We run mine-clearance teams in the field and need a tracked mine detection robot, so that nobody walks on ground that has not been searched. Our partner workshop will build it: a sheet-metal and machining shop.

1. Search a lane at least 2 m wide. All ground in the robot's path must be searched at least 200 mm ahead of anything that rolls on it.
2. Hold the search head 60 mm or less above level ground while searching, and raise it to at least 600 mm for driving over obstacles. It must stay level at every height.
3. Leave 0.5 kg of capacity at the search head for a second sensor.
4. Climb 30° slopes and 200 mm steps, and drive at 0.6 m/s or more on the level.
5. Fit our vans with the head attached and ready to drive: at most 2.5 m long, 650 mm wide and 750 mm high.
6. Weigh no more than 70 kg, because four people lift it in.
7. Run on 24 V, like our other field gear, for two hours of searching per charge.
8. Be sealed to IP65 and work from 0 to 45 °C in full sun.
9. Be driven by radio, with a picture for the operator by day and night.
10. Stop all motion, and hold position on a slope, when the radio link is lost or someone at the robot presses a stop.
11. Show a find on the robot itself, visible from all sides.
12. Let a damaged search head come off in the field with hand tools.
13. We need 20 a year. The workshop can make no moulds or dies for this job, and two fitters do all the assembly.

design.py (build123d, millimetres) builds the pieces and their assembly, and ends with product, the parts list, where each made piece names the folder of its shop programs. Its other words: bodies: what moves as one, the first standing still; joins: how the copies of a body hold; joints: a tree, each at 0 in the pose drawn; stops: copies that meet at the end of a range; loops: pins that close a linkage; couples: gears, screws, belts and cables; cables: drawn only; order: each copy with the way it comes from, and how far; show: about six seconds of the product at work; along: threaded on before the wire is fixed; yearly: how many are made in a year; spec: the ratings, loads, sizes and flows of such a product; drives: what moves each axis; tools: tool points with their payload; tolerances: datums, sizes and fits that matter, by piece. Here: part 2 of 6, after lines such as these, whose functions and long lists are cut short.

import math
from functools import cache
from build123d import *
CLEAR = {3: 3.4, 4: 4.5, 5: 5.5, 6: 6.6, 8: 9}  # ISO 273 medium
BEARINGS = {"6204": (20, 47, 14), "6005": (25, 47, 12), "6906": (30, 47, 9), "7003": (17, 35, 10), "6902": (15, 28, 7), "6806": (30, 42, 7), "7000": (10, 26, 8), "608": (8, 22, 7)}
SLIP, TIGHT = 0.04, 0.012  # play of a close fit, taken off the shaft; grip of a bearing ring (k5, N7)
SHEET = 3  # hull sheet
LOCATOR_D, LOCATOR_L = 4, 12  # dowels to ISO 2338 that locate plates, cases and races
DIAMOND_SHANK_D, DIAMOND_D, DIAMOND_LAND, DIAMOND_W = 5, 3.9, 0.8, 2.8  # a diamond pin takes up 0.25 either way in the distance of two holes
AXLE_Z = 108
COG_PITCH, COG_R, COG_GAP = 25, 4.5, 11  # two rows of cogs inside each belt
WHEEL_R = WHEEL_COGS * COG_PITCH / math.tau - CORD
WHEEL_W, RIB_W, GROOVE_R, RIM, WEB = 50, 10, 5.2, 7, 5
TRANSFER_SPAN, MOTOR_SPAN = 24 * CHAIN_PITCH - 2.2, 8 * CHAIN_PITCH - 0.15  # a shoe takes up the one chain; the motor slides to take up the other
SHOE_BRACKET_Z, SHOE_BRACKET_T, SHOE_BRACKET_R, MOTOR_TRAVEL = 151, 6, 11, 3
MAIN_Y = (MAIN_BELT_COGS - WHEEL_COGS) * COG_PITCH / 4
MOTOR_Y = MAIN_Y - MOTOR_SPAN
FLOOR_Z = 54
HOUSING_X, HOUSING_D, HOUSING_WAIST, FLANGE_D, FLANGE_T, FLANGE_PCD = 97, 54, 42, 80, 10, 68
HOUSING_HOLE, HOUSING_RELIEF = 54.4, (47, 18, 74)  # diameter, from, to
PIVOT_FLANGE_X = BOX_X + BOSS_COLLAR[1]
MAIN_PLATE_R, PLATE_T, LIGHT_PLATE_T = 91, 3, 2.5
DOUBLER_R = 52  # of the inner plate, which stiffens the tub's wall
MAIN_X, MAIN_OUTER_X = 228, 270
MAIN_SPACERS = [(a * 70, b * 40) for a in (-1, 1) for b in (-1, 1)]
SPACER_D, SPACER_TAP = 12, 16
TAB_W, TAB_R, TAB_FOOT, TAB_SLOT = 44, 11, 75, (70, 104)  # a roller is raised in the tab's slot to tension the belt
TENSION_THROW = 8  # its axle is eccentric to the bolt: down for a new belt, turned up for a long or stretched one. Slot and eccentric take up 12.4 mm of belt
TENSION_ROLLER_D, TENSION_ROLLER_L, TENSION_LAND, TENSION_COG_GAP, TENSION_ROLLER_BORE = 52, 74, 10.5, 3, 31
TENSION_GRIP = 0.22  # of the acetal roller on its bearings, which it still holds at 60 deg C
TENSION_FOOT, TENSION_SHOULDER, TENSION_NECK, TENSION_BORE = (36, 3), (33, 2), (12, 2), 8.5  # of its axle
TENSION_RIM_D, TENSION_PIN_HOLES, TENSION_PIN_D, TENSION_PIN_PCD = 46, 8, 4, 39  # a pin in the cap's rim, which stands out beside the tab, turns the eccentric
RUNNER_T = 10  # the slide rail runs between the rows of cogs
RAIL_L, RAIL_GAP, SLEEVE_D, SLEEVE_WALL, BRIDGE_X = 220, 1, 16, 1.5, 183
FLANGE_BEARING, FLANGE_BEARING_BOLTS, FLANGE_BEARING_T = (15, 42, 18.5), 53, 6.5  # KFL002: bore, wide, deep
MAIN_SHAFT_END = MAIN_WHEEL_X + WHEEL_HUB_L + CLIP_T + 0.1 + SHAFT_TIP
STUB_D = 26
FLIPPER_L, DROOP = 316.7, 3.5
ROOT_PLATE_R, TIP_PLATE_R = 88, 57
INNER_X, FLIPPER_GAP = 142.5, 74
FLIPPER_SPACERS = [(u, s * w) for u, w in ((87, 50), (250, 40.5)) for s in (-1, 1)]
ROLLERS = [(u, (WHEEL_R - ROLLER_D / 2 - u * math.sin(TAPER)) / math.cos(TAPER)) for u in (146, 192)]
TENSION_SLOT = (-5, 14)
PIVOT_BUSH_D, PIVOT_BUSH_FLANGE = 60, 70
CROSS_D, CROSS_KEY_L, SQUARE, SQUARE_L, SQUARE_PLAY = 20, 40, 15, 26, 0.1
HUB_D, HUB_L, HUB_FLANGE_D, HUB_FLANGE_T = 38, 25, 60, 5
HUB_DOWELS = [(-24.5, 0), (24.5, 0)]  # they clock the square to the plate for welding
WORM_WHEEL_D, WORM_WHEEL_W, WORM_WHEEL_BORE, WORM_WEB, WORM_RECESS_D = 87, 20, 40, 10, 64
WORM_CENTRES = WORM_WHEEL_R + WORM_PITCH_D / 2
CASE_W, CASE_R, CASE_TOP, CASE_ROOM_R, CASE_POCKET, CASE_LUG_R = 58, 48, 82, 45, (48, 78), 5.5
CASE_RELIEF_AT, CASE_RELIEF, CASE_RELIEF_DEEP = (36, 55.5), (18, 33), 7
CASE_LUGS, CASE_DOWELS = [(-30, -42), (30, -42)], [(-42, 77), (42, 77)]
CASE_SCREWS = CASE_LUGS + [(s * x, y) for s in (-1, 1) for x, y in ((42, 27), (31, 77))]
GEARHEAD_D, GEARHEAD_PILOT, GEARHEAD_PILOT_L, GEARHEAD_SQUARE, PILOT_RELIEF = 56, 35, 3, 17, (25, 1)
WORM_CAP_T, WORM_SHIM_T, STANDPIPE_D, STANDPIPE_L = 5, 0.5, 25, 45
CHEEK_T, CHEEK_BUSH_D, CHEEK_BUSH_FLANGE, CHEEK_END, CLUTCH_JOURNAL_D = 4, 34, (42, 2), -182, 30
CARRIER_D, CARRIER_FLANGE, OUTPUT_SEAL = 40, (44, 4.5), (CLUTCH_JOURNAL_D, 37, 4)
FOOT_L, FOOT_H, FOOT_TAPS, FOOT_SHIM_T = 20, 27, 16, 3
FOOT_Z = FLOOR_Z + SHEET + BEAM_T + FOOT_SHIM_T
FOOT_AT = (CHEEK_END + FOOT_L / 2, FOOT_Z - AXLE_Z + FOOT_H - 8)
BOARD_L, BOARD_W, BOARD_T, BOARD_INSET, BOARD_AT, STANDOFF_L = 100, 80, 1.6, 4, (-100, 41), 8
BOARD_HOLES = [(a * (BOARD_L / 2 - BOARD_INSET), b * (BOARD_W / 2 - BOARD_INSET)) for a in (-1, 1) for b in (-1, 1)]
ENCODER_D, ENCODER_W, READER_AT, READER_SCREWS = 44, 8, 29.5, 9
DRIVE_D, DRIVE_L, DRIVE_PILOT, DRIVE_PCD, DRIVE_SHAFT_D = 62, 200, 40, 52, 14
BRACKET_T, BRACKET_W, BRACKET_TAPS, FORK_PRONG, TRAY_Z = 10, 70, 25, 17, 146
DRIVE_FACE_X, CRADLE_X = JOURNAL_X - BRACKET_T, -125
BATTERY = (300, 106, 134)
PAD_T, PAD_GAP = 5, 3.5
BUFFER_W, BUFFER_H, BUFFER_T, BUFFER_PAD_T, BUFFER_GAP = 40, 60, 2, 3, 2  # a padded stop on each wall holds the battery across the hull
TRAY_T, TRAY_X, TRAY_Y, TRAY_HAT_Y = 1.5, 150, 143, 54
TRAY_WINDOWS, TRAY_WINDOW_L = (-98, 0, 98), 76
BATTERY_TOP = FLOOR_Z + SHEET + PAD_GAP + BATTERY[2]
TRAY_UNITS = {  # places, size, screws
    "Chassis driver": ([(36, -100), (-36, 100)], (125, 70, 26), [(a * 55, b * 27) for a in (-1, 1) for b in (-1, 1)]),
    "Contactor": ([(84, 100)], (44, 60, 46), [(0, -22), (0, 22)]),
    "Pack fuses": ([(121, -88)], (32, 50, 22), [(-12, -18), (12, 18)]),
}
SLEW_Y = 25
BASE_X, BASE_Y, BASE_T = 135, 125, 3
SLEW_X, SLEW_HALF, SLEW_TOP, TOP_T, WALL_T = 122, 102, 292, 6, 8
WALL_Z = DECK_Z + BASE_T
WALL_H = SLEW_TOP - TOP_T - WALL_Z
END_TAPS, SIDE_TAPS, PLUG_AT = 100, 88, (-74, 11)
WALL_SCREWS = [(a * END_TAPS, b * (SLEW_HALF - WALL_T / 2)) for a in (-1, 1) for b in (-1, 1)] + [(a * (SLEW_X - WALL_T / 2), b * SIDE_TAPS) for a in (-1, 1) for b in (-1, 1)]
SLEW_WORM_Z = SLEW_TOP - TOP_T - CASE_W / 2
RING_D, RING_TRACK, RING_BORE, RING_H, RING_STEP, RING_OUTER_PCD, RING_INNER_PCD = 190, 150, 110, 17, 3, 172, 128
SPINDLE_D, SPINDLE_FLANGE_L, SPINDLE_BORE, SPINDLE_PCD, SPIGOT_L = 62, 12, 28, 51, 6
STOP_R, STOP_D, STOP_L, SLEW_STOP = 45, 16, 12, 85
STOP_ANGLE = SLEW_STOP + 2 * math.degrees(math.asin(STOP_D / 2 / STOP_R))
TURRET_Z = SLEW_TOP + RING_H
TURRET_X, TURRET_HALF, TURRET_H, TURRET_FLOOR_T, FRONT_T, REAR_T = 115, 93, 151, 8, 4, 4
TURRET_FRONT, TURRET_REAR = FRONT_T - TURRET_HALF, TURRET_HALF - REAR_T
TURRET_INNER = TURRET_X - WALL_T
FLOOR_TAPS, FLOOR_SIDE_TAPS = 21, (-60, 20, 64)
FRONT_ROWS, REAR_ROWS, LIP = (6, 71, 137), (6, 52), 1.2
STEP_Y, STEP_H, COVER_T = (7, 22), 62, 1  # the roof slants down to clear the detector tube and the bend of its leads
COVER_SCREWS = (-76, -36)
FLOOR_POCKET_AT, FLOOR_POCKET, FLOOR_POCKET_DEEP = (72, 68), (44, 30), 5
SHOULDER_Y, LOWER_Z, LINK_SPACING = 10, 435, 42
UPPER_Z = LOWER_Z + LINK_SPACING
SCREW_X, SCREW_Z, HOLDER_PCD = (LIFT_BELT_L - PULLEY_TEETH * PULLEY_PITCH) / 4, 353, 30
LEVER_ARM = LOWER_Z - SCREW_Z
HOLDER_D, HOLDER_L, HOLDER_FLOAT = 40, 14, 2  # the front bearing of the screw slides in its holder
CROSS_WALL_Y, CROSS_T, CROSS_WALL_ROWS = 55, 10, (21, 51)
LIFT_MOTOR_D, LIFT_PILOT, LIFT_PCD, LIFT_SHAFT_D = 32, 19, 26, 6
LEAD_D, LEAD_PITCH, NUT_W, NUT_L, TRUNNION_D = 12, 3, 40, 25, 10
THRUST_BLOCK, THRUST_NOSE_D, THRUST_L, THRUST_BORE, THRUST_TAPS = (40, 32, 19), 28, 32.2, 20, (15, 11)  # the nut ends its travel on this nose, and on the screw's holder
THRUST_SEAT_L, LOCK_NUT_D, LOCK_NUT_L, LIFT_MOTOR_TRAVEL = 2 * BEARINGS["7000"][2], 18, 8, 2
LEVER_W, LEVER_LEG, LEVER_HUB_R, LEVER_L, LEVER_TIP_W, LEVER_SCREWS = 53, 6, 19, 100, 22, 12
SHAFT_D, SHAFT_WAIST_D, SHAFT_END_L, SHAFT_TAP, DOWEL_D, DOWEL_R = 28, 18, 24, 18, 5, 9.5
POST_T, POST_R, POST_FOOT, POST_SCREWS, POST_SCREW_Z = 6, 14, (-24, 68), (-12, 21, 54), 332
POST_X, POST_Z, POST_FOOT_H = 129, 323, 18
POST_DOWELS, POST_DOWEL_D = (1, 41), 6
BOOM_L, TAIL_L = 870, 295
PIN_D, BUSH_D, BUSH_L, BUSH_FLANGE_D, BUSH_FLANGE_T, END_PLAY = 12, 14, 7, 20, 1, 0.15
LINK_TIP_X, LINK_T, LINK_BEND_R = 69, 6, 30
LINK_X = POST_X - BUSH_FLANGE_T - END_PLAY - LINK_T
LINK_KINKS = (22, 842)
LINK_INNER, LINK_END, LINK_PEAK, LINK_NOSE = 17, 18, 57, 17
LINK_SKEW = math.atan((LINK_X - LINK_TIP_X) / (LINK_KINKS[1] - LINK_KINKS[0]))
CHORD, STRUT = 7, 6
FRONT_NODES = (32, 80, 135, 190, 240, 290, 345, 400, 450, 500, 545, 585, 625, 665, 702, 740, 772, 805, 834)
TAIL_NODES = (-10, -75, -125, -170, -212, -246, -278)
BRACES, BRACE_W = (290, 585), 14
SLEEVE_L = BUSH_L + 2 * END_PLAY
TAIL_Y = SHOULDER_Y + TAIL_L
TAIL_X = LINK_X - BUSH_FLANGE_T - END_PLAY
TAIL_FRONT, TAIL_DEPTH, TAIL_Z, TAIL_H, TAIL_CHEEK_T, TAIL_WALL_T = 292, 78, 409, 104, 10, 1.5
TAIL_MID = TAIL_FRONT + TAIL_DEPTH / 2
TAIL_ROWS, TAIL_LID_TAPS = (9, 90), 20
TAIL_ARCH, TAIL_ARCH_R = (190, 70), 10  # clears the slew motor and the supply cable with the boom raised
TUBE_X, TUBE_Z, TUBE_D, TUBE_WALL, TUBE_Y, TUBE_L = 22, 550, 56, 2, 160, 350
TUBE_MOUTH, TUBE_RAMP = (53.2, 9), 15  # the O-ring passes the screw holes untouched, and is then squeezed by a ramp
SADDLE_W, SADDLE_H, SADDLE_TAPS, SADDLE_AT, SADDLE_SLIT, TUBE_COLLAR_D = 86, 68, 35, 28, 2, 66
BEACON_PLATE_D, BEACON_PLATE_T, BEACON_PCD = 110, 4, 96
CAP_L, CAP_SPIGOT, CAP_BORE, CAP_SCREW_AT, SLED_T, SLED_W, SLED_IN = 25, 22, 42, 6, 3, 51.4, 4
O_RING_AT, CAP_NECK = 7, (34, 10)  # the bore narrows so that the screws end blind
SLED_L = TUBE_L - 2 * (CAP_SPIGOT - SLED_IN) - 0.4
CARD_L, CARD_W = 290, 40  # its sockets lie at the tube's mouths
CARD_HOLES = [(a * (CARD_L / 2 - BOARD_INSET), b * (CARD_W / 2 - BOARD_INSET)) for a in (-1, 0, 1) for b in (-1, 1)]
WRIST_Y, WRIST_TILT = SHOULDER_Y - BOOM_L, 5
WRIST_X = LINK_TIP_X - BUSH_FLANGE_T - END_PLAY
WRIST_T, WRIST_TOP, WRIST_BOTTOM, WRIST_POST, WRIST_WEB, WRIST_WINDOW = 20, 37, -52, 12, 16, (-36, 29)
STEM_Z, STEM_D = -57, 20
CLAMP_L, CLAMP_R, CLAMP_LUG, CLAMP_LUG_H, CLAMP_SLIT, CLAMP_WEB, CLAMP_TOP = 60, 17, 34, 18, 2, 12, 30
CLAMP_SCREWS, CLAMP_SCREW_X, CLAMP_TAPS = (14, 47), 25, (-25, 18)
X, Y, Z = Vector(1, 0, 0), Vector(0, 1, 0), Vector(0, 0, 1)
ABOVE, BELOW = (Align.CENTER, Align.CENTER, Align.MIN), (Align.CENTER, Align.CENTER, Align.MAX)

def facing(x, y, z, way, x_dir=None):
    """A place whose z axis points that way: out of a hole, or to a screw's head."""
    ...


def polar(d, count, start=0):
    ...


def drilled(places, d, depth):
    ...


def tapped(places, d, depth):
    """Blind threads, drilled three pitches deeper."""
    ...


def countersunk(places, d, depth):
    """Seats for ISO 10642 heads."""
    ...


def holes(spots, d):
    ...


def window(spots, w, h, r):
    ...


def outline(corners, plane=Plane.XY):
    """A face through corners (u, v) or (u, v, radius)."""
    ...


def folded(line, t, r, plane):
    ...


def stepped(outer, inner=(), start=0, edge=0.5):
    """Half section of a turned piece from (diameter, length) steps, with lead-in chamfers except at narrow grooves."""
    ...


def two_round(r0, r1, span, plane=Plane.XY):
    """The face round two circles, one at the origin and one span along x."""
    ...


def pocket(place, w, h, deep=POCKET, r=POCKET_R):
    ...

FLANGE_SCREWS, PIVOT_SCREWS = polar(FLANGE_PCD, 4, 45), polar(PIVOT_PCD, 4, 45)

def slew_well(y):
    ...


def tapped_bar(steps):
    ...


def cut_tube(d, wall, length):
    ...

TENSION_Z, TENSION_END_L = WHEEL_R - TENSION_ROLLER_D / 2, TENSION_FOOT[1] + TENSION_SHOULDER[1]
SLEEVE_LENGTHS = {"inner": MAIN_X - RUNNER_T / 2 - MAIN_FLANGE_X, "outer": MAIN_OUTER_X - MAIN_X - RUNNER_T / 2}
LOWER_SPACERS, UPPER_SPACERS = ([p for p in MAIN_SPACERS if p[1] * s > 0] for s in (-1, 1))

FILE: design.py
def make_tension_cap():
    """It sits on the axle's end and on the bolt, so it takes the axle round with it."""
    with BuildPart() as cap:
        revolve(stepped([TENSION_SHOULDER, (TENSION_RIM_D, TENSION_FOOT[1])], [(BEARINGS["6806"][0] + 0.1, TENSION_END_L / 2), (0, TENSION_END_L / 2)], edge=0.3), Axis.Z)
        drilled([(0, TENSION_THROW, TENSION_END_L)], TENSION_BORE, TENSION_END_L)
        drilled([(x, y, TENSION_END_L) for x, y in polar(TENSION_PIN_PCD, TENSION_PIN_HOLES)], TENSION_PIN_D, TENSION_END_L)
    return cap.part


def make_tension_roller():
    """Three lands carry the belt at both edges and between its rows of cogs, which pass clear through the grooves."""
    _, d, width = BEARINGS["6806"]
    side = [(TENSION_ROLLER_D, TENSION_LAND), (TENSION_ROLLER_D - 2 * (COG_R + TENSION_COG_GAP), (TENSION_ROLLER_L - RIB_W) / 2 - TENSION_LAND)]
    seat = [(d - TENSION_GRIP, width), (d - 4, 1)]
    with BuildPart() as roller:
        revolve(stepped([*side, (TENSION_ROLLER_D, RIB_W), *side[::-1]], [*seat, (TENSION_ROLLER_BORE, TENSION_ROLLER_L - 2 * (width + 1)), *seat[::-1]]), Axis.Z)
    return roller.part


def make_tension_bridge():
    """It stands on the upper spacers and holds the inner end of the tension axle."""
    (x, z), (low, high) = UPPER_SPACERS[1], TAB_SLOT
    corners = [(x + 32, z - 12, 10), (0, high + 15, 12), (-x - 32, z - 12, 10), (8 - x, z - 12, 8), (0, low - 10, 20), (x - 8, z - 12, 8)]
    with BuildPart() as bridge:
        with BuildSketch():
            add(outline(corners))
            holes(UPPER_SPACERS, SPACER_D + 0.3)
            tab_slot(8.8)  # the bolt's square neck, DIN 603
        extrude(amount=PLATE_T)
    return bridge.part


def make_slide_rail():
    """It backs the ground run when the robot tips over an edge, and guides the cogs."""
    (x, z), half, sole = LOWER_SPACERS[1], RAIL_L / 2, RAIL_GAP - WHEEL_R
    side = [(half - 12, sole, 30), (half, sole + 6, 3), (x + 5, z + 15, 10), (x - 15, z + 11, 10), (x - 26, sole + 20, 12)]
    with BuildPart() as rail:
        with BuildSketch():
            add(outline(side + [(-c[0], *c[1:]) for c in side[::-1]]))
            holes(LOWER_SPACERS, SPACER_D + 0.3)
            holes([(s * (x + 2), z - 27) for s in (-1, 1)], 26)
        extrude(amount=RUNNER_T / 2, both=True)
    return rail.part


def make_inner_rail_sleeve():
    return cut_tube(SLEEVE_D, SLEEVE_WALL, SLEEVE_LENGTHS["inner"])


def make_outer_rail_sleeve():
    return cut_tube(SLEEVE_D, SLEEVE_WALL, SLEEVE_LENGTHS["outer"])


def make_tip_axle():
    side = (FLIPPER_GAP - WHEEL_W) / 2
    return tapped_bar([(19, side), (15, FLIPPER_GAP - side)])


def make_tip_sleeve():
    with BuildPart() as sleeve:
        side = (FLIPPER_GAP - WHEEL_W) / 2
        revolve(stepped([(19, side)], [(15.1, side)], edge=0.3), Axis.Z)
    return sleeve.part


def make_wheel_stub():
    bore, _, width = BEARINGS["6902"]
    reach = MAIN_OUTER_X - MAIN_SHAFT_END
    with BuildPart() as stub:
        revolve(stepped([(bore, width + 1), (19, reach - 6), (STUB_D, 6)], start=-width - 1), Axis.Z)
        tapped([(0, 0, reach)], 8, SPACER_TAP)
    return stub.part


def make_main_inner_plate():
    with BuildPart() as plate:
        with BuildSketch():
            SlotCenterToCenter(2 * MAIN_Y, 2 * DOUBLER_R)
            holes([(-MAIN_Y, 0), (MAIN_Y, 0)], HOUSING_HOLE)
            holes([(s * MAIN_Y + x, y) for s in (-1, 1) for x, y in FLANGE_SCREWS], CLEAR[5])
            holes(MAIN_SPACERS, CLEAR[8])
            window([(0, 0)], 116, 72, 15)
            window([(s * 100, 0) for s in (-1, 1)], 44, 56, 12)
        extrude(amount=PLATE_T)
    return plate.part


def tab_slot(width):
    with Locations((0, sum(TAB_SLOT) / 2)):
        SlotCenterToCenter(TAB_SLOT[1] - TAB_SLOT[0], width, rotation=90, mode=Mode.SUBTRACT)


def make_main_outer_plate():
    with BuildPart() as plate:
        with BuildSketch() as face:
            SlotCenterToCenter(2 * MAIN_Y, 2 * MAIN_PLATE_R)
            add(two_round(TAB_W / 2, TAB_R, TAB_SLOT[1] - TAB_FOOT, Plane((0, TAB_FOOT, 0), x_dir=Y, z_dir=Z)))
            fillet([v for v in face.vertices() if abs(v.X) < TAB_W and abs(v.Y - MAIN_PLATE_R) < 0.01], 8)
            tab_slot(CLEAR[8])
            holes([(-MAIN_Y, 0), (MAIN_Y, 0), *MAIN_SPACERS], CLEAR[8])
        extrude(amount=LIGHT_PLATE_T)
    return plate.part


def flipper_outline():
    """Symmetric about its long axis, so that one plate serves all four corners."""
    with BuildSketch() as face:
        add(two_round(ROOT_PLATE_R, TIP_PLATE_R, FLIPPER_L))
        holes(FLIPPER_SPACERS + [(u, s * w) for u, w in ROLLERS for s in (-1, 1)], CLEAR[8])
        with Locations((FLIPPER_L + sum(TENSION_SLOT) / 2, 0)):
            SlotCenterToCenter(TENSION_SLOT[1] - TENSION_SLOT[0], CLEAR[8], mode=Mode.SUBTRACT)
    return face.sketch


def make_flipper_inner_plate():
    with BuildPart() as plate:
        with BuildSketch():
            add(flipper_outline())
            holes([(0, 0)], PIVOT_BUSH_D)
            holes(polar(122, 8)[2:-1], 38)  # behind the hull's wall
        extrude(amount=LIGHT_PLATE_T)
    return plate.part


def make_flipper_outer_plate():
    with BuildPart() as plate:
        with BuildSketch():
            add(flipper_outline())
            holes([(0, 0)], CLEAR[8])
            holes(HUB_DOWELS, LOCATOR_D)
        extrude(amount=PLATE_T)
    return plate.part


def make_flipper_hub():
    with BuildPart() as hub:
        revolve(stepped([(HUB_D, HUB_L - HUB_FLANGE_T), (HUB_FLANGE_D, HUB_FLANGE_T)], [(SQUARE, HUB_L)], -HUB_L), Axis.Z)
        Box(SQUARE, SQUARE, HUB_L, align=BELOW, mode=Mode.SUBTRACT)
        drilled(HUB_DOWELS, LOCATOR_D, HUB_FLANGE_T)
    return hub.part


def make_pivot_bush():
    flange = INNER_X - PIVOT_FLANGE_X - FLANGE_T - 0.3
    with BuildPart() as bush:
        revolve(stepped([(PIVOT_BUSH_FLANGE, flange), (PIVOT_BUSH_D + 0.1, 7)], [(HOUSING_D + 0.4, flange + 7)], -flange), Axis.Z)
    return bush.part


# ================================================================ worm sets
GEARHEAD_SCREWS = [(a * GEARHEAD_SQUARE, b * GEARHEAD_SQUARE) for a in (-1, 1) for b in (-1, 1)]


def case_outline():
    """About the wheel's axis; the worm lies along x at y = WORM_CENTRES."""
    with BuildSketch() as face:
        Circle(CASE_R)
        add(outline([(-CASE_R, 0), (CASE_R, 0), (CASE_R, CASE_TOP, 3), (-CASE_R, CASE_TOP, 3)]))
        with Locations(*CASE_LUGS):
            Circle(CASE_LUG_R)
        fillet([v for v in face.vertices() if v.Y < -1 and abs(math.hypot(v.X, v.Y) - CASE_R) < 0.01], 11)
    return face.sketch


def make_worm_case():
    """One straight bore holds both bearings of the worm. Dowelled plates close it on both sides, round a filling of grease."""
    r, (wide, top), sides = (BEARINGS["7003"][1] - TIGHT) / 2, CASE_POCKET, [(s * CASE_W / 2, s * Z) for s in (-1, 1)]
    bore = [(-CASE_R, 0), (-CASE_R, r + 0.5), (0.5 - CASE_R, r), (CASE_R - 0.5, r), (CASE_R, r + 0.5), (CASE_R, 0)]
    with BuildPart() as case:
        with BuildSketch():
            add(case_outline())
            holes([(0, 0)], 2 * CASE_ROOM_R)
            window([(0, top / 2)], wide, top, 10.5)
        extrude(amount=CASE_W / 2, both=True)
        revolve(outline([(x, WORM_CENTRES + y) for x, y in bore]), Axis((0, WORM_CENTRES, 0), X), mode=Mode.SUBTRACT)
        drilled([facing(CASE_R, WORM_CENTRES + y, z, X) for y, z in GEARHEAD_SCREWS], CLEAR[4], 2 * CASE_R)
        tapped([facing(x, y, z, way) for x, y in CASE_SCREWS for z, way in sides], 5, 12)
        for spot, d in zip(CASE_DOWELS, (LOCATOR_D, DIAMOND_SHANK_D)):
            drilled([facing(*spot, z, way) for z, way in sides], d, LOCATOR_L - CHEEK_T + 1)
        drilled([facing(0, CASE_TOP, 0, Y)], 6, CASE_TOP - top)
        for place in [facing(s * CASE_RELIEF_AT[0], CASE_RELIEF_AT[1], z, way, X) for s in (-1, 1) for z, way in sides]:
            pocket(place, *CASE_RELIEF, CASE_RELIEF_DEEP, 5.5)
    return case.part


def make_worm_cap():
    """Its spigot and a shim, chosen for the set, preload the worm's bearings."""
    spigot = GEARHEAD_PILOT_L - WORM_SHIM_T
    with BuildPart() as cap:
        revolve(stepped([(GEARHEAD_PILOT - 0.05, spigot), (GEARHEAD_D + 1, WORM_CAP_T)], start=-spigot), Axis.Z)
        drilled([facing(0, 0, -spigot, -Z)], PILOT_RELIEF[0], spigot + 1)
        drilled([(x, y, WORM_CAP_T) for x, y in GEARHEAD_SCREWS], CLEAR[4], WORM_CAP_T)
    return cap.part


READER_SPOTS = [(-READER_AT, s * READER_SCREWS) for s in (-1, 1)]


def make_worm_cheek():
    sole, back = FOOT_Z - AXLE_Z + 1, BOARD_AT[0] - BOARD_L / 2 - 2
    with BuildPart() as cheek:
        with BuildSketch():
            add(case_outline())
            add(outline([(CHEEK_END, sole, 4), (0, sole), (0, CASE_TOP), (back, CASE_TOP, 4), (back, 20, 20), (CHEEK_END, sole + FOOT_H, 8)]))
            holes([(0, 0)], CARRIER_D)
            holes(CASE_SCREWS, CLEAR[5])
            holes(CASE_DOWELS, LOCATOR_D)
            holes([FOOT_AT], CLEAR[6])
            holes([(BOARD_AT[0] + x, BOARD_AT[1] + y) for x, y in BOARD_HOLES] + READER_SPOTS, 3)
            window([(BOARD_AT[0], BOARD_AT[1] - 1)], 84, 62, 10)
            window([(-103, -14)], 98, 28, 10)
        extrude(amount=CHEEK_T)
    return cheek.part


def make_seal_carrier():
    """Pressed into a cheek from outside, it holds the bush and, beyond that, the output's seal. The origin lies on the cheek's face."""
    _, seat, width = OUTPUT_SEAL
    with BuildPart() as carrier:
        revolve(stepped([(CARRIER_D + 0.06, CHEEK_T), CARRIER_FLANGE], [(CHEEK_BUSH_D, CHEEK_T + CARRIER_FLANGE[1] - width), (seat, width)], -CHEEK_T, 0.3), Axis.Z)
    return carrier.part


def make_worm_foot():
    with BuildPart() as foot:
        Box(CASE_W, FOOT_L, FOOT_H, align=ABOVE)
        tapped([facing(s * FOOT_TAPS, 0, 0, -Z) for s in (-1, 1)], 6, 11)
        tapped([facing(s * CASE_W / 2, 0, FOOT_AT[1] + AXLE_Z - FOOT_Z, s * X) for s in (-1, 1)], 6, 14)
    return foot.part


def make_foot_shim():
    """With it drawn out, the cassette swings up through the lid's opening."""
    with BuildPart() as shim:
        with BuildSketch():
            RectangleRounded(CASE_W, FOOT_L, 2)
            holes([(s * FOOT_TAPS, 0) for s in (-1, 1)], CLEAR[6])
        extrude(amount=FOOT_SHIM_T)
    return shim.part


def make_slew_pan():
    """It closes the slew's worm case from below."""
    with BuildPart() as pan:
        with BuildSketch():
            add(case_outline())
            holes(CASE_SCREWS, CLEAR[5])
            holes([(0, 0)], STANDPIPE_D)
        extrude(amount=SHEET)
    return pan.part


def make_standpipe():
    """It rises into the spindle, above the grease, and leads the cables through."""
    with BuildPart() as pipe:
        revolve(stepped([(STANDPIPE_D + 4, 2), (STANDPIPE_D + 0.05, SHEET + 1), (STANDPIPE_D - 0.4, STANDPIPE_L)], [(STANDPIPE_D - 3, STANDPIPE_L + SHEET + 3)], -2), Axis.Z)
    return pipe.part


# ================================================================ motor brackets and tray
def motor_plate(bore, fork=()):
    """Stands on the floor and carries the tray; the origin lies on the motor's axis."""
    low, high, half = FLOOR_Z + SHEET - AXLE_Z, TRAY_Z - AXLE_Z, BRACKET_W / 2 + 1
    with BuildPart() as plate:
        with BuildSketch(Plane.YZ):
            add(outline([(-half, low, 2), (half, low, 2), *fork, (half, high, 2), (-half, high, 2)]))
            holes([(0, 0)], bore)
        extrude(amount=BRACKET_T)
        tapped([facing(BRACKET_T / 2, s * BRACKET_TAPS, low, -Z) for s in (-1, 1)], 6, 13)
        tapped([(BRACKET_T / 2, BRACKET_TAPS + 5, high)], 4, 8)
    return plate.part


def make_motor_bracket():
    """Its fork carries the flange bearing in slots, so that the bearing finds the shaft wherever the chain sets the motor."""
    half, tip, out, gap = BRACKET_W / 2 + 1, MOTOR_SPAN + 12, (FLANGE_BEARING_BOLTS + FORK_PRONG) / 2, (FLANGE_BEARING_BOLTS - FORK_PRONG) / 2
    prong = [(half, -out, 2), (tip, -out, 4), (tip, -gap, 4), (half - 2, -gap, 12)]
    blank = motor_plate(DRIVE_PILOT, prong + [(y, -z, r) for y, z, r in prong[:0:-1]] + [(half, out, 0.5)])
    with BuildPart() as bracket:
        add(blank)
        drilled([facing(BRACKET_T, y, z, X) for y, z in polar(DRIVE_PCD, 4, 45)], CLEAR[5], BRACKET_T)
        with BuildSketch(Plane.YZ):
            with Locations(*[(MOTOR_SPAN, s * FLANGE_BEARING_BOLTS / 2) for s in (-1, 1)]):
                SlotCenterToCenter(MOTOR_TRAVEL + 1, 7)
        extrude(amount=BRACKET_T, mode=Mode.SUBTRACT)
    return bracket.part


def make_motor_cradle():
    return motor_plate(DRIVE_D - 3.7)


TRAY_SCREWS = [(s * (x + BRACKET_T / 2), s * (MOTOR_Y + BRACKET_TAPS + 5)) for s in (1, -1) for x in (DRIVE_FACE_X, CRADLE_X)]

def make_tray():
    hat = BATTERY_TOP + PAD_GAP - TRAY_Z
    line = [(-TRAY_Y, 0), (-TRAY_HAT_Y, 0), (-TRAY_HAT_Y, hat), (TRAY_HAT_Y, hat), (TRAY_HAT_Y, 0), (TRAY_Y, 0)]
    with BuildPart() as tray:
        extrude(folded(line, TRAY_T, TRAY_T, Plane.YZ), TRAY_X, both=True)
        with BuildSketch():
            with Locations(*TRAY_SCREWS):
                SlotCenterToCenter(MOTOR_TRAVEL, CLEAR[4], rotation=90)
            with Locations(*[(x + a, y + b) for spots, _, screws in TRAY_UNITS.values() for x, y in spots for a, b in screws]):
                Circle(CLEAR[4] / 2)
            with Locations(*[(x, 0) for x in TRAY_WINDOWS]):
                RectangleRounded(TRAY_WINDOW_L, 80, 10)
        extrude(amount=hat + TRAY_T, mode=Mode.SUBTRACT)
        with BuildSketch(Plane.XZ):
            with Locations(*[(x, hat / 2) for x in TRAY_WINDOWS]):
                RectangleRounded(TRAY_WINDOW_L, hat - 20, 8)
        extrude(amount=TRAY_Y, both=True, mode=Mode.SUBTRACT)
    return tray.part


def make_battery_pad():
    with BuildPart() as pad:
        with BuildSketch():
            RectangleRounded(BATTERY[0] - 10, BATTERY[1] - 8, 5)
        extrude(amount=PAD_T)
    return pad.part


def make_stop_pad():
    with BuildPart() as pad:
        with BuildSketch():
            RectangleRounded(BUFFER_W - 4 * BUFFER_T, BUFFER_H - 4, 3)
        extrude(amount=BUFFER_PAD_T)
    return pad.part


def circuit_board(length, width, screws):
    with BuildPart() as board:
        with BuildSketch():
            Rectangle(length, width)
            holes(screws, 3.2)
        extrude(amount=BOARD_T)
    return board.part


def make_control_board():
    return circuit_board(BOARD_L, BOARD_W, BOARD_HOLES)


def make_detector_board():
    return circuit_board(CARD_L, CARD_W, CARD_HOLES)


# ================================================================ slew housing
def make_slew_base():
    with BuildPart() as base:
        with BuildSketch():
            RectangleRounded(2 * BASE_X, 2 * BASE_Y, 4)
            slew_well(0)
        extrude(amount=BASE_T)
    return base.part


def wall_taps(spots):
    tapped([facing(x, y, z, way) for x, y in spots for z, way in ((0, -Z), (WALL_H, Z))], 4, 12)


def make_slew_front_wall():
    with BuildPart() as wall:
        Box(2 * (SLEW_X - WALL_T), WALL_T, WALL_H, align=ABOVE)
        pocket(facing(0, WALL_T / 2, WALL_H / 2, Y, X), 2 * END_TAPS - 16, WALL_H - 12)
        wall_taps([(-END_TAPS, 0), (END_TAPS, 0)])
    return wall.part


def make_slew_rear_wall():
    with BuildPart() as wall:
        Box(2 * (SLEW_X - WALL_T), WALL_T, WALL_H, align=ABOVE)
        with BuildSketch(Plane.XZ):  # a saddle for the gearhead
            with Locations((WORM_CENTRES, SLEW_WORM_Z - WALL_Z + WALL_H / 2)):
                SlotCenterToCenter(WALL_H, GEARHEAD_D + 0.4, rotation=90)
        extrude(amount=WALL_T, both=True, mode=Mode.SUBTRACT)
        pocket(facing(-37, -WALL_T / 2, WALL_H / 2, -Y, X), 110, WALL_H - 12)
        wall_taps([(-END_TAPS, 0), (END_TAPS, 0)])
    return wall.part


def make_gearhead_seal():
    """Foam that is squeezed into the rear wall's saddle above the gearhead; the origin lies on the gearhead's axis."""
    squeeze = PAD_T - PAD_GAP
    half, top = GEARHEAD_D / 2 + 0.2 + squeeze, CASE_W / 2 + squeeze
    with BuildPart() as seal:
        with BuildSketch(Plane.XZ):
            add(outline([(-half, 6), (half, 6), (half, top), (-half, top)]))
            holes([(0, 0)], GEARHEAD_D - 2 * squeeze)
        extrude(amount=PAD_T / 2, both=True)
    return seal.part


def make_slew_side_wall():
    with BuildPart() as wall:
        Box(WALL_T, 2 * SLEW_HALF, WALL_H, align=ABOVE)
        pocket(facing(-WALL_T / 2, 7, WALL_H / 2, -X, Y), 2 * SIDE_TAPS - 30, WALL_H - 12)
        wall_taps([(0, -SIDE_TAPS), (0, SIDE_TAPS)])
        drilled([facing(WALL_T / 2, *PLUG_AT, X)], 6, WALL_T)
    return wall.part


STOP_SPOTS = [(s * STOP_R * math.sin(math.radians(STOP_ANGLE)), STOP_R * math.cos(math.radians(STOP_ANGLE))) for s in (-1, 1)]
RING_OUTER_SCREWS, RING_INNER_SCREWS = polar(RING_OUTER_PCD, 8), polar(RING_INNER_PCD, 8, 22.5)
RING_OUTER_DOWELS, RING_INNER_DOWELS = polar(RING_OUTER_PCD, 2, 112.5), polar(RING_INNER_PCD, 2)
SPINDLE_SCREWS = polar(SPINDLE_PCD, 4, 45)
SLEW_CASE_SCREWS, SLEW_CASE_DOWELS = ([(y, -x) for x, y in spots] for spots in (CASE_SCREWS, CASE_DOWELS))


def make_slew_top():
    with BuildPart() as top:
        with BuildSketch():
            RectangleRounded(2 * SLEW_X, 2 * SLEW_HALF, 1)
            holes([(0, 0)], SPINDLE_D + 4)
            holes(WALL_SCREWS, CLEAR[4])
            holes(RING_OUTER_SCREWS, 5)
            holes(RING_OUTER_DOWELS + SLEW_CASE_DOWELS, LOCATOR_D)  # reamed in one jig, they fix the worm's centres
        extrude(amount=TOP_T)
        countersunk([(x, y, TOP_T) for x, y in SLEW_CASE_SCREWS], 5, TOP_T)
        countersunk([facing(x, y, 0, -Z) for x, y in STOP_SPOTS], 6, TOP_T)
    return top.part


def make_stop_boss():
    with BuildPart() as boss:
        revolve(stepped([(STOP_D, STOP_L)]), Axis.Z)
        drilled([(0, 0, STOP_L)], 6, STOP_L)
    return boss.part


def make_slew_spindle():
    length = TURRET_Z - SLEW_WORM_Z - WORM_WEB / 2
    spigot, flange = (WORM_WHEEL_BORE - SLIP, SPIGOT_L), (SPINDLE_D, SPINDLE_FLANGE_L)
    with BuildPart() as spindle:
        revolve(stepped([spigot, flange, (WORM_WHEEL_BORE, length - 2 * SPINDLE_FLANGE_L), flange, spigot], [(SPINDLE_BORE, length + 2 * SPIGOT_L)], -SPIGOT_L, 0.8), Axis.Z)
        drilled([facing(x, y, z, way) for x, y in SPINDLE_SCREWS for z, way in ((0, -Z), (length, Z))], 5, SPINDLE_FLANGE_L)
    return spindle.part


# ================================================================ turret; its plates have their origin on the slew axis, under the floor
SHOULDER = SHOULDER_Y - SLEW_Y
HOLDER_SCREWS = polar(HOLDER_PCD, 3, -90)
FRONT_SCREWS = [(s * (TURRET_X - WALL_T / 2), z) for s in (-1, 1) for z in FRONT_ROWS] + [(s * FLOOR_TAPS, TURRET_FLOOR_T / 2) for s in (-1, 1)]
REAR_SCREWS = [(s * (TURRET_X - WALL_T / 2), z) for s in (-1, 1) for z in REAR_ROWS] + [(s * FLOOR_TAPS, TURRET_FLOOR_T / 2) for s in (-1, 1)]
THRUST_SCREWS = [(a * THRUST_TAPS[0], b * THRUST_TAPS[1]) for a in (-1, 1) for b in (-1, 1)]
SCREW_UP = SCREW_Z - TURRET_Z
LIFT_MOTOR_SCREWS = polar(LIFT_PCD, 4, 45)


def make_turret_floor():
    with BuildPart() as floor:
        with BuildSketch():
            with Locations((0, (TURRET_FRONT + TURRET_REAR) / 2)):
                Rectangle(2 * TURRET_INNER, TURRET_REAR - TURRET_FRONT)
            holes([(0, 0)], WORM_WHEEL_BORE)
            holes(RING_INNER_DOWELS, LOCATOR_D)
            holes(RING_INNER_SCREWS + SPINDLE_SCREWS, CLEAR[5])
            holes([(0, STOP_R)], CLEAR[6])
        extrude(amount=TURRET_FLOOR_T)
        tapped([facing(s * FLOOR_TAPS, y, TURRET_FLOOR_T / 2, way) for s in (-1, 1) for y, way in ((TURRET_FRONT, -Y), (TURRET_REAR, Y))], 4, 10)
        tapped([facing(s * TURRET_INNER, y, TURRET_FLOOR_T / 2, s * X) for s in (-1, 1) for y in FLOOR_SIDE_TAPS], 4, 10)
        for a, b in [(a, b) for a in (-1, 1) for b in (-1, 1)]:
            pocket(Pos(a * FLOOR_POCKET_AT[0], b * FLOOR_POCKET_AT[1], TURRET_FLOOR_T), *FLOOR_POCKET, FLOOR_POCKET_DEEP)
    return floor.part


SIDE_POCKETS = [(-55, 108, 34, 52), (-28, 58, 86, 44), (57, 108, 52, 52)]  # y, z, wide, high; none passes under the edge of the cover
READER_TAPS = [(SHOULDER + s * READER_SCREWS, LOWER_Z - TURRET_Z - READER_AT) for s in (-1, 1)]


@cache
def turret_side():
    with BuildPart() as side:
        with BuildSketch(Plane.YZ.offset(-WALL_T / 2)):
            with Locations(((TURRET_FRONT + TURRET_REAR) / 2, TURRET_H / 2)):
                Rectangle(TURRET_REAR - TURRET_FRONT, TURRET_H)
            holes([(SHOULDER, LOWER_Z - TURRET_Z)], SHAFT_D + 1)
            holes([(y, TURRET_FLOOR_T / 2) for y in FLOOR_SIDE_TAPS] + [(CROSS_WALL_Y + CROSS_T / 2, z) for z in CROSS_WALL_ROWS], CLEAR[4])
            holes([(SHOULDER + y, POST_SCREW_Z - TURRET_Z) for y in POST_SCREWS], 6)
            holes([(SHOULDER + y, POST_SCREW_Z - TURRET_Z) for y in POST_DOWELS], POST_DOWEL_D)
        extrude(amount=WALL_T)
        tapped([facing(0, TURRET_FRONT, z, -Y) for z in FRONT_ROWS] + [facing(0, TURRET_REAR, z, Y) for z in REAR_ROWS], 4, 10)
        tapped([(0, y, TURRET_H) for y in COVER_SCREWS], 4, 8)
        for y, z, w, h in SIDE_POCKETS:
            pocket(facing(-WALL_T / 2, y, z, -X, Y), w, h)
    return side.part


def make_turret_side_left():
    blank = turret_side()
    with BuildPart() as side:
        add(blank)
        drilled([facing(WALL_T / 2, y, z, X) for y, z in READER_TAPS], 3, WALL_T)
    return side.part


def make_turret_side_right():
    blank = turret_side()
    with BuildPart() as side:
        add(mirror(blank, Plane.YZ, mode=Mode.PRIVATE))
    return side.part


def motor_slots(spots, d):  # the lift motor slides sideways to tension its belt
    with Locations(*[(SCREW_X + x, SCREW_UP + z) for x, z in spots]):
        SlotCenterToCenter(LIFT_MOTOR_TRAVEL, d, mode=Mode.SUBTRACT)


def make_turret_front():
    with BuildPart() as front:
        with BuildSketch(Plane.XZ):
            with Locations((0, (TURRET_H - LIP) / 2)):
                RectangleRounded(2 * (TURRET_X + LIP), TURRET_H + LIP, 1)
            holes(FRONT_SCREWS, CLEAR[4])
            holes([(x - SCREW_X, SCREW_UP + z) for x, z in HOLDER_SCREWS], CLEAR[4])
            motor_slots(HOLDER_SCREWS, CLEAR[4])
        extrude(amount=FRONT_T)
        pocket(facing(0, 0, TURRET_H - 42, Y, X), 2 * TURRET_INNER - 10, 68, FRONT_T / 2)
    return front.part


def make_turret_rear():
    with BuildPart() as rear:
        with BuildSketch(Plane.XZ):
            with Locations((0, (STEP_H - LIP) / 2)):
                RectangleRounded(2 * (TURRET_X + LIP), STEP_H + LIP, 1)
            holes(REAR_SCREWS, CLEAR[4])
            holes([(0, SCREW_UP)], 16)
        extrude(amount=REAR_T)
    return rear.part


def make_turret_cover():
    narrow = STEP_Y[0] - 8
    line = [(-TURRET_HALF, TURRET_H), (STEP_Y[0], TURRET_H), (STEP_Y[1], STEP_H), (TURRET_HALF, STEP_H)]
    with BuildPart() as cover:
        extrude(folded(line, COVER_T, COVER_T, Plane.YZ), TURRET_X + LIP, both=True)
        for s in (-1, 1):
            inner, outer = s * (TURRET_INNER - 0.5), s * (TURRET_X + LIP + 1)
            extrude(outline([(inner, narrow, 1), (outer, narrow), (outer, TURRET_HALF + 1), (inner, TURRET_HALF + 1)]), TURRET_H + 5, mode=Mode.SUBTRACT)
        drilled([(s * (TURRET_X - WALL_T / 2), y, TURRET_H + COVER_T) for s in (-1, 1) for y in COVER_SCREWS], CLEAR[4], COVER_T)
        drilled([(s * 40, CROSS_WALL_Y + CROSS_T / 2, STEP_H + COVER_T) for s in (-1, 1)], CLEAR[4], COVER_T)
    return cover.part


def make_cross_wall():
    with BuildPart() as wall:
        with BuildSketch(Plane.XZ.offset(-CROSS_T)):
            notch = [(-34, TURRET_FLOOR_T), (-34, TURRET_FLOOR_T + 8, 4), (34, TURRET_FLOOR_T + 8, 4), (34, TURRET_FLOOR_T)]
            add(outline([(-TURRET_INNER, TURRET_FLOOR_T), *notch, (TURRET_INNER, TURRET_FLOOR_T), (TURRET_INNER, STEP_H), (-TURRET_INNER, STEP_H)]))
            holes([(-SCREW_X, SCREW_UP)], LOCK_NUT_D + 3)
            holes([(x - SCREW_X, SCREW_UP + z) for x, z in THRUST_SCREWS], CLEAR[4])
            motor_slots([(0, 0)], LIFT_PILOT)
            motor_slots(LIFT_MOTOR_SCREWS, CLEAR[3])
            window([(0, SCREW_UP - 3)], 56, 26, 8)
        extrude(amount=CROSS_T)
        tapped([facing(s * TURRET_INNER, CROSS_T / 2, z, s * X) for s in (-1, 1) for z in CROSS_WALL_ROWS], 4, 10)
        tapped([(s * 40, CROSS_T / 2, STEP_H) for s in (-1, 1)], 4, 8)
    return wall.part


def make_thrust_housing():
    """It holds the screw's matched pair of bearings, which the cross wall shuts in. The origin lies on the wall."""
    seat = BEARINGS["7000"][1] - TIGHT
    with BuildPart() as block:
        with BuildSketch():
            RectangleRounded(*THRUST_BLOCK[:2], 2)
        extrude(amount=THRUST_BLOCK[2])
        Cylinder(THRUST_NOSE_D / 2, THRUST_L, align=ABOVE)
        drilled([(0, 0, THRUST_L)], THRUST_BORE, THRUST_L)
        drilled([facing(0, 0, 0, -Z)], seat, THRUST_SEAT_L)
        chamfer(block.edges().filter_by(GeomType.CIRCLE).group_by(Axis.Z)[0].sort_by(SortBy.RADIUS)[-1], 0.5)
        tapped([facing(x, y, 0, -Z) for x, y in THRUST_SCREWS], 4, 12)
    return block.part


def make_screw_holder():
    _, seat, width = BEARINGS["608"]
    with BuildPart() as holder:
        revolve(stepped([(HOLDER_D, HOLDER_L)], [(14, HOLDER_L - width - HOLDER_FLOAT), (seat + SLIP / 2, width + HOLDER_FLOAT)]), Axis.Z)
        drilled([(x, y, HOLDER_L) for x, y in HOLDER_SCREWS], 4, HOLDER_L)
    return holder.part


def make_lift_lever():
    """A fork whose slots take the trunnions of the lead screw's nut."""
    half, slot = LEVER_TIP_W / 2, TRUNNION_D + 0.06
    with BuildPart() as lever:
        with BuildSketch(Plane.YZ):
            add(outline([(-LEVER_HUB_R, LEVER_HUB_R, 12), (-LEVER_HUB_R, -LEVER_HUB_R, 10), (-half, -LEVER_L, 3), (half, -LEVER_L, 3), (LEVER_HUB_R, -LEVER_HUB_R, 10), (LEVER_HUB_R, LEVER_HUB_R, 12)]))
            holes([(0, 0)], SHAFT_D)
            with Locations((0, -LEVER_ARM - 19)):
                SlotCenterToCenter(40, slot, rotation=90, mode=Mode.SUBTRACT)
        extrude(amount=LEVER_W / 2, both=True)
        gap = LEVER_W / 2 - LEVER_LEG
        extrude(outline([(-gap, -LEVER_L - 1), (gap, -LEVER_L - 1), (gap, -LEVER_HUB_R - 5, 8), (-gap, -LEVER_HUB_R - 5, 8)], Plane.XZ), LEVER_HUB_R, both=True, mode=Mode.SUBTRACT)
        drilled([facing(s * LEVER_SCREWS, LEVER_HUB_R, 0, Y) for s in (-1, 1)], 6, 2 * LEVER_HUB_R)
    return lever.part


def link_shaft(steps):
    with BuildPart() as shaft:
        revolve(stepped(steps, start=-LINK_X), Axis.Z)
        tapped([facing(0, 0, s * LINK_X, s * Z) for s in (-1, 1)], 8, SHAFT_TAP)
        drilled([facing(k * DOWEL_R, 0, s * LINK_X, s * Z) for s in (-1, 1) for k in (-1, 1)], DOWEL_D, 12)
    return shaft.part


def make_shoulder_shaft():
    end = (SHAFT_D - SLIP, SHAFT_END_L)
    return link_shaft([end, (SHAFT_WAIST_D, 2 * (LINK_X - SHAFT_END_L)), end])


def make_lift_shaft():
    blank = link_shaft([(SHAFT_D - SLIP, 2 * LINK_X)])
    with BuildPart() as shaft:
        add(blank)
        drilled([facing(0, SHAFT_D / 2, s * LEVER_SCREWS - SCREW_X, Y) for s in (-1, 1)], 6, SHAFT_D)
    return shaft.part


def make_post():
    (front, rear), low, top = POST_FOOT, POST_Z - LOWER_Z, LINK_SPACING + POST_R
    with BuildPart() as post:
        with BuildSketch(Plane.YZ.offset(-POST_T / 2)):
            add(outline([(front, low, 3), (rear, low, 3), (rear, low + POST_FOOT_H + 4, 6), (POST_R + 6, -48, 30), (POST_R, top, 13), (-POST_R, top, 13)]))
            holes([(0, 0), (0, LINK_SPACING)], BUSH_D)
            holes([(y, POST_SCREW_Z - LOWER_Z) for y in POST_SCREWS], CLEAR[6])
            holes([(y, POST_SCREW_Z - LOWER_Z) for y in POST_DOWELS], POST_DOWEL_D)
        extrude(amount=POST_T)
    return post.part


def make_post_spacer():
    with BuildPart() as spacer:
        with BuildSketch(Plane.YZ):
            with Locations((sum(POST_FOOT) / 2, 0)):
                Rectangle(POST_FOOT[1] - POST_FOOT[0], POST_FOOT_H)
            holes([(y, 0) for y in POST_SCREWS], CLEAR[6])
            holes([(y, 0) for y in POST_DOWELS], POST_DOWEL_D)
        extrude(amount=(POST_X - TURRET_X) / 2, both=True)
    return spacer.part


# ================================================================ boom
def link_depth(u):
    """Height of a link's outer edge above its pivots, u ahead of the shoulder."""
    return LINK_PEAK - (LINK_PEAK - LINK_END) * (u / BOOM_L if u > 0 else -u / TAIL_L)


def lattice(nodes):
    """The triangular openings of a Warren girder whose struts meet the outer and the inner chord in turn."""
    margin = CHORD - STRUT / 2
    on = lambda u, outer: Vector(u, link_depth(u) - margin if outer else margin - LINK_INNER)
    zigzag = [on(nodes[0], False), *[on(u, k % 2 == 0) for k, u in enumerate(nodes)], on(nodes[-1], False)]
    for k in range(len(zigzag) - 2):
        a, b, c = zigzag[k : k + 3]
        sides = [(b - c).length, (a - c).length, (a - b).length]
        centre = (a * sides[0] + b * sides[1] + c * sides[2]) / sum(sides)
        inradius = abs((b - a).cross(c - a).Z) / sum(sides)
        a, b, c = (centre + (p - centre) * (1 - STRUT / 2 / inradius) for p in (a, b, c))
        if zigzag[k + 1].X in BRACES:  # leaves a pad for the brace
            yield [a, *(b + (p - b) * ((BRACE_W / 2 + 1 - b.Y) / (p.Y - b.Y)) for p in (a, c)), c]
        else:
            yield [a, b, c]


def brace_half(u):
    return LINK_X - (u - LINK_KINKS[0]) * math.tan(LINK_SKEW)


@cache
def make_link_a():
    """Upper left and lower right; the origin is the shoulder pivot on the inner face."""
    crank, nose, tail = LINK_TIP_X - LINK_X, BOOM_L + LINK_NOSE, -TAIL_L - LINK_NOSE
    side = Plane((0, 0, 0), x_dir=-Y, z_dir=-X)
    skew = Plane((LINK_KINKS[0] * math.tan(LINK_SKEW), 0, 0), x_dir=(-math.sin(LINK_SKEW), -math.cos(LINK_SKEW), 0), z_dir=(-math.cos(LINK_SKEW), math.sin(LINK_SKEW), 0))
    edge = [(tail, -LINK_INNER, 12), (nose, -LINK_INNER, 12), (nose, link_depth(nose), 12), (0, LINK_PEAK, 20), (tail, link_depth(tail), 12)]
    with BuildPart() as link:
        extrude(folded([(0, -tail), (0, -LINK_KINKS[0]), (crank, -LINK_KINKS[1]), (crank, -nose)], LINK_T, LINK_BEND_R, Plane.XY), 2 * LINK_PEAK, both=True)
        extrude(outline(edge, side), LINK_X, both=True, mode=Mode.INTERSECT)
        for nodes, plane, stretch in ((FRONT_NODES, skew, 1 / math.cos(LINK_SKEW)), (TAIL_NODES, side, 1)):
            openings = [outline([(p.X * stretch, p.Y, 1.5) for p in corners], plane).face() for corners in lattice(nodes)]
            extrude(openings, 2 * LINK_T, both=True, mode=Mode.SUBTRACT)
        drilled([facing(LINK_T, 0, 0, X)], 8.4, LINK_T)
        drilled([facing(LINK_T, 0, s * DOWEL_R, X) for s in (-1, 1)], DOWEL_D, LINK_T)
        drilled([facing(LINK_T, TAIL_L, 0, X), facing(crank + LINK_T, -BOOM_L, 0, X)], BUSH_D, LINK_T)
        drilled([facing(brace_half(u) - LINK_X, -u, 0, skew.z_dir) for u in BRACES], CLEAR[5], LINK_T + 1)
    return link.part


def make_link_b():
    """Lower left and upper right."""
    with BuildPart() as link:
        add(mirror(make_link_a(), Plane.XY, mode=Mode.PRIVATE))
    return link.part


def brace_ends(u):
    return [facing(s * brace_half(u), 0, 0, (s * math.cos(LINK_SKEW), -math.sin(LINK_SKEW), 0)) for s in (-1, 1)]


def brace(u):
    half, lean = brace_half(u), BRACE_W / 2 * math.tan(LINK_SKEW)
    with BuildPart() as bar:
        extrude(outline([(-half + lean, -BRACE_W / 2), (half - lean, -BRACE_W / 2), (half + lean, BRACE_W / 2), (-half - lean, BRACE_W / 2)]), BRACE_W / 2, both=True)
        tapped(brace_ends(u), 5, 12)
    return bar.part


def make_long_brace():
    return brace(BRACES[0])


def make_short_brace():
    return brace(BRACES[1])


def make_pivot_sleeve():
    with BuildPart() as sleeve:
        revolve(stepped([(PIN_D - 0.04, SLEEVE_L)], [(8.1, SLEEVE_L)], edge=0.3), Axis.Z)
    return sleeve.part


# ================================================================ tail
TAIL_SCREW_X = TAIL_X - TAIL_CHEEK_T / 2
SADDLE_SCREWS = [(a * SADDLE_TAPS, b * SADDLE_AT) for a in (-1, 1) for b in (-1, 1)]
BEACON_SCREWS = polar(BEACON_PCD, 4)


def make_tail_cheek():
    with BuildPart() as cheek:
        Box(TAIL_CHEEK_T, TAIL_DEPTH, TAIL_H, align=ABOVE)
        pocket(facing(-TAIL_CHEEK_T / 2, 0, TAIL_H / 2 - 4, -X, Y), TAIL_DEPTH - 44, TAIL_H - 20)
        drilled([facing(TAIL_CHEEK_T / 2, TAIL_Y - TAIL_MID, z - TAIL_Z, X) for z in (LOWER_Z, UPPER_Z)], 8, TAIL_CHEEK_T)
        tapped([facing(0, s * TAIL_DEPTH / 2, z, s * Y) for s in (-1, 1) for z in TAIL_ROWS], 4, 9)
        tapped([(0, s * TAIL_LID_TAPS, TAIL_H) for s in (-1, 1)], 4, 8)
    return cheek.part


def make_tail_cheek_right():
    with BuildPart() as cheek:
        add(mirror(make_tail_cheek(), Plane.YZ, mode=Mode.PRIVATE))
    return cheek.part


def make_tail_wall():
    corners = [(TAIL_X, TAIL_H), (TAIL_X, 0, 2), (TAIL_ARCH[0] / 2, 0, 2), (TAIL_ARCH[0] / 2, TAIL_ARCH[1], TAIL_ARCH_R)]
    with BuildPart() as wall:
        extrude(outline(corners + [(-c[0], *c[1:]) for c in corners[::-1]], Plane.XZ), TAIL_WALL_T)
        drilled([facing(s * TAIL_SCREW_X, 0, z, Y) for s in (-1, 1) for z in TAIL_ROWS], CLEAR[4], TAIL_WALL_T)
    return wall.part


def make_tail_lid():
    with BuildPart() as lid:
        with BuildSketch():
            RectangleRounded(2 * TAIL_X + 3, TAIL_DEPTH + 8, 2)
            holes([(a * TAIL_SCREW_X, b * TAIL_LID_TAPS) for a in (-1, 1) for b in (-1, 1)], CLEAR[4])
            holes([(TUBE_X + x, y) for x, y in SADDLE_SCREWS], CLEAR[5])
        extrude(amount=SHEET)
    return lid.part


def make_tube_saddle():
    """A slit collar about the tube's axis; the long screw of the beacon plate draws it shut."""
    half = SADDLE_H / 2
    with BuildPart() as saddle:
        with BuildSketch(Plane.XZ):
            RectangleRounded(SADDLE_W, SADDLE_H, 1)
            holes([(0, 0)], TUBE_D + 0.1)
            Rectangle(SADDLE_W, SADDLE_SLIT, align=(Align.MAX, Align.CENTER), mode=Mode.SUBTRACT)
        extrude(amount=WALL_T / 2, both=True)
        tapped([facing(s * SADDLE_TAPS, 0, -half, -Z) for s in (-1, 1)], 5, 11)
        tapped([(SADDLE_TAPS, 0, half), (-SADDLE_TAPS, 0, -SADDLE_SLIT / 2)], 4, 10)
        drilled([(-SADDLE_TAPS, 0, half)], CLEAR[4], half)
    return saddle.part


def make_tube_collar():
    """It stops the tube against the front saddle."""
    return cut_tube(TUBE_COLLAR_D, (TUBE_COLLAR_D - TUBE_D - 0.3) / 2, WALL_T)


def make_beacon_plate():
    with BuildPart() as plate:
        with BuildSketch():
            Circle(BEACON_PLATE_D / 2)
            holes(BEACON_SCREWS, 4)
        extrude(amount=BEACON_PLATE_T)
        countersunk([(x, y, BEACON_PLATE_T) for x, y in SADDLE_SCREWS], 4, BEACON_PLATE_T)
    return plate.part


def make_detector_tube():
    half, bore, mouth, deep = TUBE_L / 2, TUBE_D / 2 - TUBE_WALL, TUBE_MOUTH[0] / 2, TUBE_MOUTH[1]
    end = [(TUBE_D / 2, half), (mouth + 0.4, half), (mouth, half - 0.4), (mouth, half - deep), (bore, half - deep - (mouth - bore) / math.tan(math.radians(TUBE_RAMP)))]
    with BuildPart() as tube:
        revolve(outline(end + [(r, -z) for r, z in end[::-1]], Plane.XZ), Axis.Z)
        drilled([facing(0, a * TUBE_D / 2, b * (TUBE_L / 2 - CAP_SCREW_AT), a * Y) for a in (-1, 1) for b in (-1, 1)], CLEAR[3], 5)
    return tube.part


def make_tube_cap():
    spigot, step = TUBE_D - 2 * TUBE_WALL - 0.2, (TUBE_MOUTH[0] - 0.2, TUBE_MOUTH[1] - 0.5)
    with BuildPart() as cap:
        revolve(stepped([(spigot, O_RING_AT), (spigot - 3, 2.7), (spigot, CAP_SPIGOT - O_RING_AT - 2.7 - step[1]), step, (TUBE_D, CAP_L)], [(CAP_BORE, CAP_NECK[1]), (CAP_NECK[0], CAP_SPIGOT + CAP_L - CAP_NECK[1] - 6), (0, 6)], -CAP_SPIGOT, 1), Axis.Z)
        drilled([(0, 0, CAP_L)], 16, 6)
        revolve(outline([(TUBE_D / 2 - 6, CAP_L), (TUBE_D / 2, CAP_L - 6), (TUBE_D / 2, CAP_L)], Plane.XZ), Axis.Z, mode=Mode.SUBTRACT)
        tapped([facing(0, s * step[0] / 2, -CAP_SCREW_AT, s * Y) for s in (-1, 1)], 3, 5.5)
        with Locations((0, 0, -CAP_SPIGOT)):  # a slot for the sled
            Box(TUBE_D, SLED_T + 0.2, SLED_IN, align=ABOVE, mode=Mode.SUBTRACT)
    return cap.part


def make_detector_sled():
    with BuildPart() as sled:
        with BuildSketch():
            RectangleRounded(SLED_L, SLED_W, 1)
            holes(CARD_HOLES, 3)
            window([(s * CARD_L / 4, 0) for s in (-1, 1)], CARD_L / 2 - 16, SLED_W - 12, 8)
        extrude(amount=SLED_T)
    return sled.part


# ================================================================ wrist and search head; the origin lies between the wrist's pivots
WRIST_PIVOTS = [(s * LINK_SPACING / 2 * math.sin(math.radians(WRIST_TILT)), s * LINK_SPACING / 2 * math.cos(math.radians(WRIST_TILT))) for s in (-1, 1)]


def make_wrist_frame():
    corners = [(WRIST_X, WRIST_TOP, 2), (WRIST_X, WRIST_BOTTOM, 2), (CLAMP_R + 8, WRIST_BOTTOM, 7), (CLAMP_R, STEM_Z - CLAMP_R, 10)]
    wide = WRIST_X - WRIST_POST - WRIST_WEB / 2
    with BuildPart() as frame:
        with BuildSketch(Plane.XZ):
            add(outline(corners + [(-c[0], *c[1:]) for c in corners[::-1]]))
            window([(s * (WRIST_WEB + wide) / 2, sum(WRIST_WINDOW) / 2) for s in (-1, 1)], wide, WRIST_WINDOW[1] - WRIST_WINDOW[0], 6.5)
            holes([(0, STEM_Z)], STEM_D)
            holes([(0, z) for z in CLAMP_TAPS], CLEAR[5])
        extrude(amount=WRIST_T / 2, both=True)
        drilled([facing(s * WRIST_X, y, z, s * X) for s in (-1, 1) for y, z in WRIST_PIVOTS], 8, WRIST_POST + 7)
    return frame.part


def make_wrist_clamp():
    """A slit clamp under a gusset; the origin is the bore's mouth on the seating face."""
    top, web, lug = CLAMP_TOP - STEM_Z, CLAMP_WEB / 2, CLAMP_LUG_H / 2
    with BuildPart() as clamp:
        extrude(outline([(-CLAMP_R, -CLAMP_R, 16.9), (CLAMP_R - 8, -CLAMP_R, 10), (CLAMP_R, -lug, 9), (CLAMP_LUG, -lug, 2), (CLAMP_LUG, lug, 2), (CLAMP_R, lug, 9), (web, CLAMP_R + 3, 9),
                         (web, top, 2), (-web, top, 2), (-web, CLAMP_R + 3, 9), (-CLAMP_R, lug, 16)], Plane.XZ), CLAMP_L)
        extrude(outline([(-CLAMP_L - 1, CLAMP_R + 8), (-CLAMP_L + 14, CLAMP_R + 8, 9), (-16, top + 1), (-CLAMP_L - 1, top + 1)], Plane.YZ), CLAMP_R, both=True, mode=Mode.SUBTRACT)
        drilled([facing(0, 0, 0, Y)], STEM_D, CLAMP_L)
        Box(CLAMP_LUG + 1, CLAMP_L, CLAMP_SLIT, align=(Align.MIN, Align.MAX, Align.CENTER), mode=Mode.SUBTRACT)
        drilled([(CLAMP_SCREW_X, -y, lug) for y in CLAMP_SCREWS], CLEAR[5], lug)
        drilled([(CLAMP_SCREW_X, -y, 0) for y in CLAMP_SCREWS], 5, lug)
        tapped([facing(0, 0, z - STEM_Z, Y) for z in CLAMP_TAPS], 5, 12)
    return clamp.part
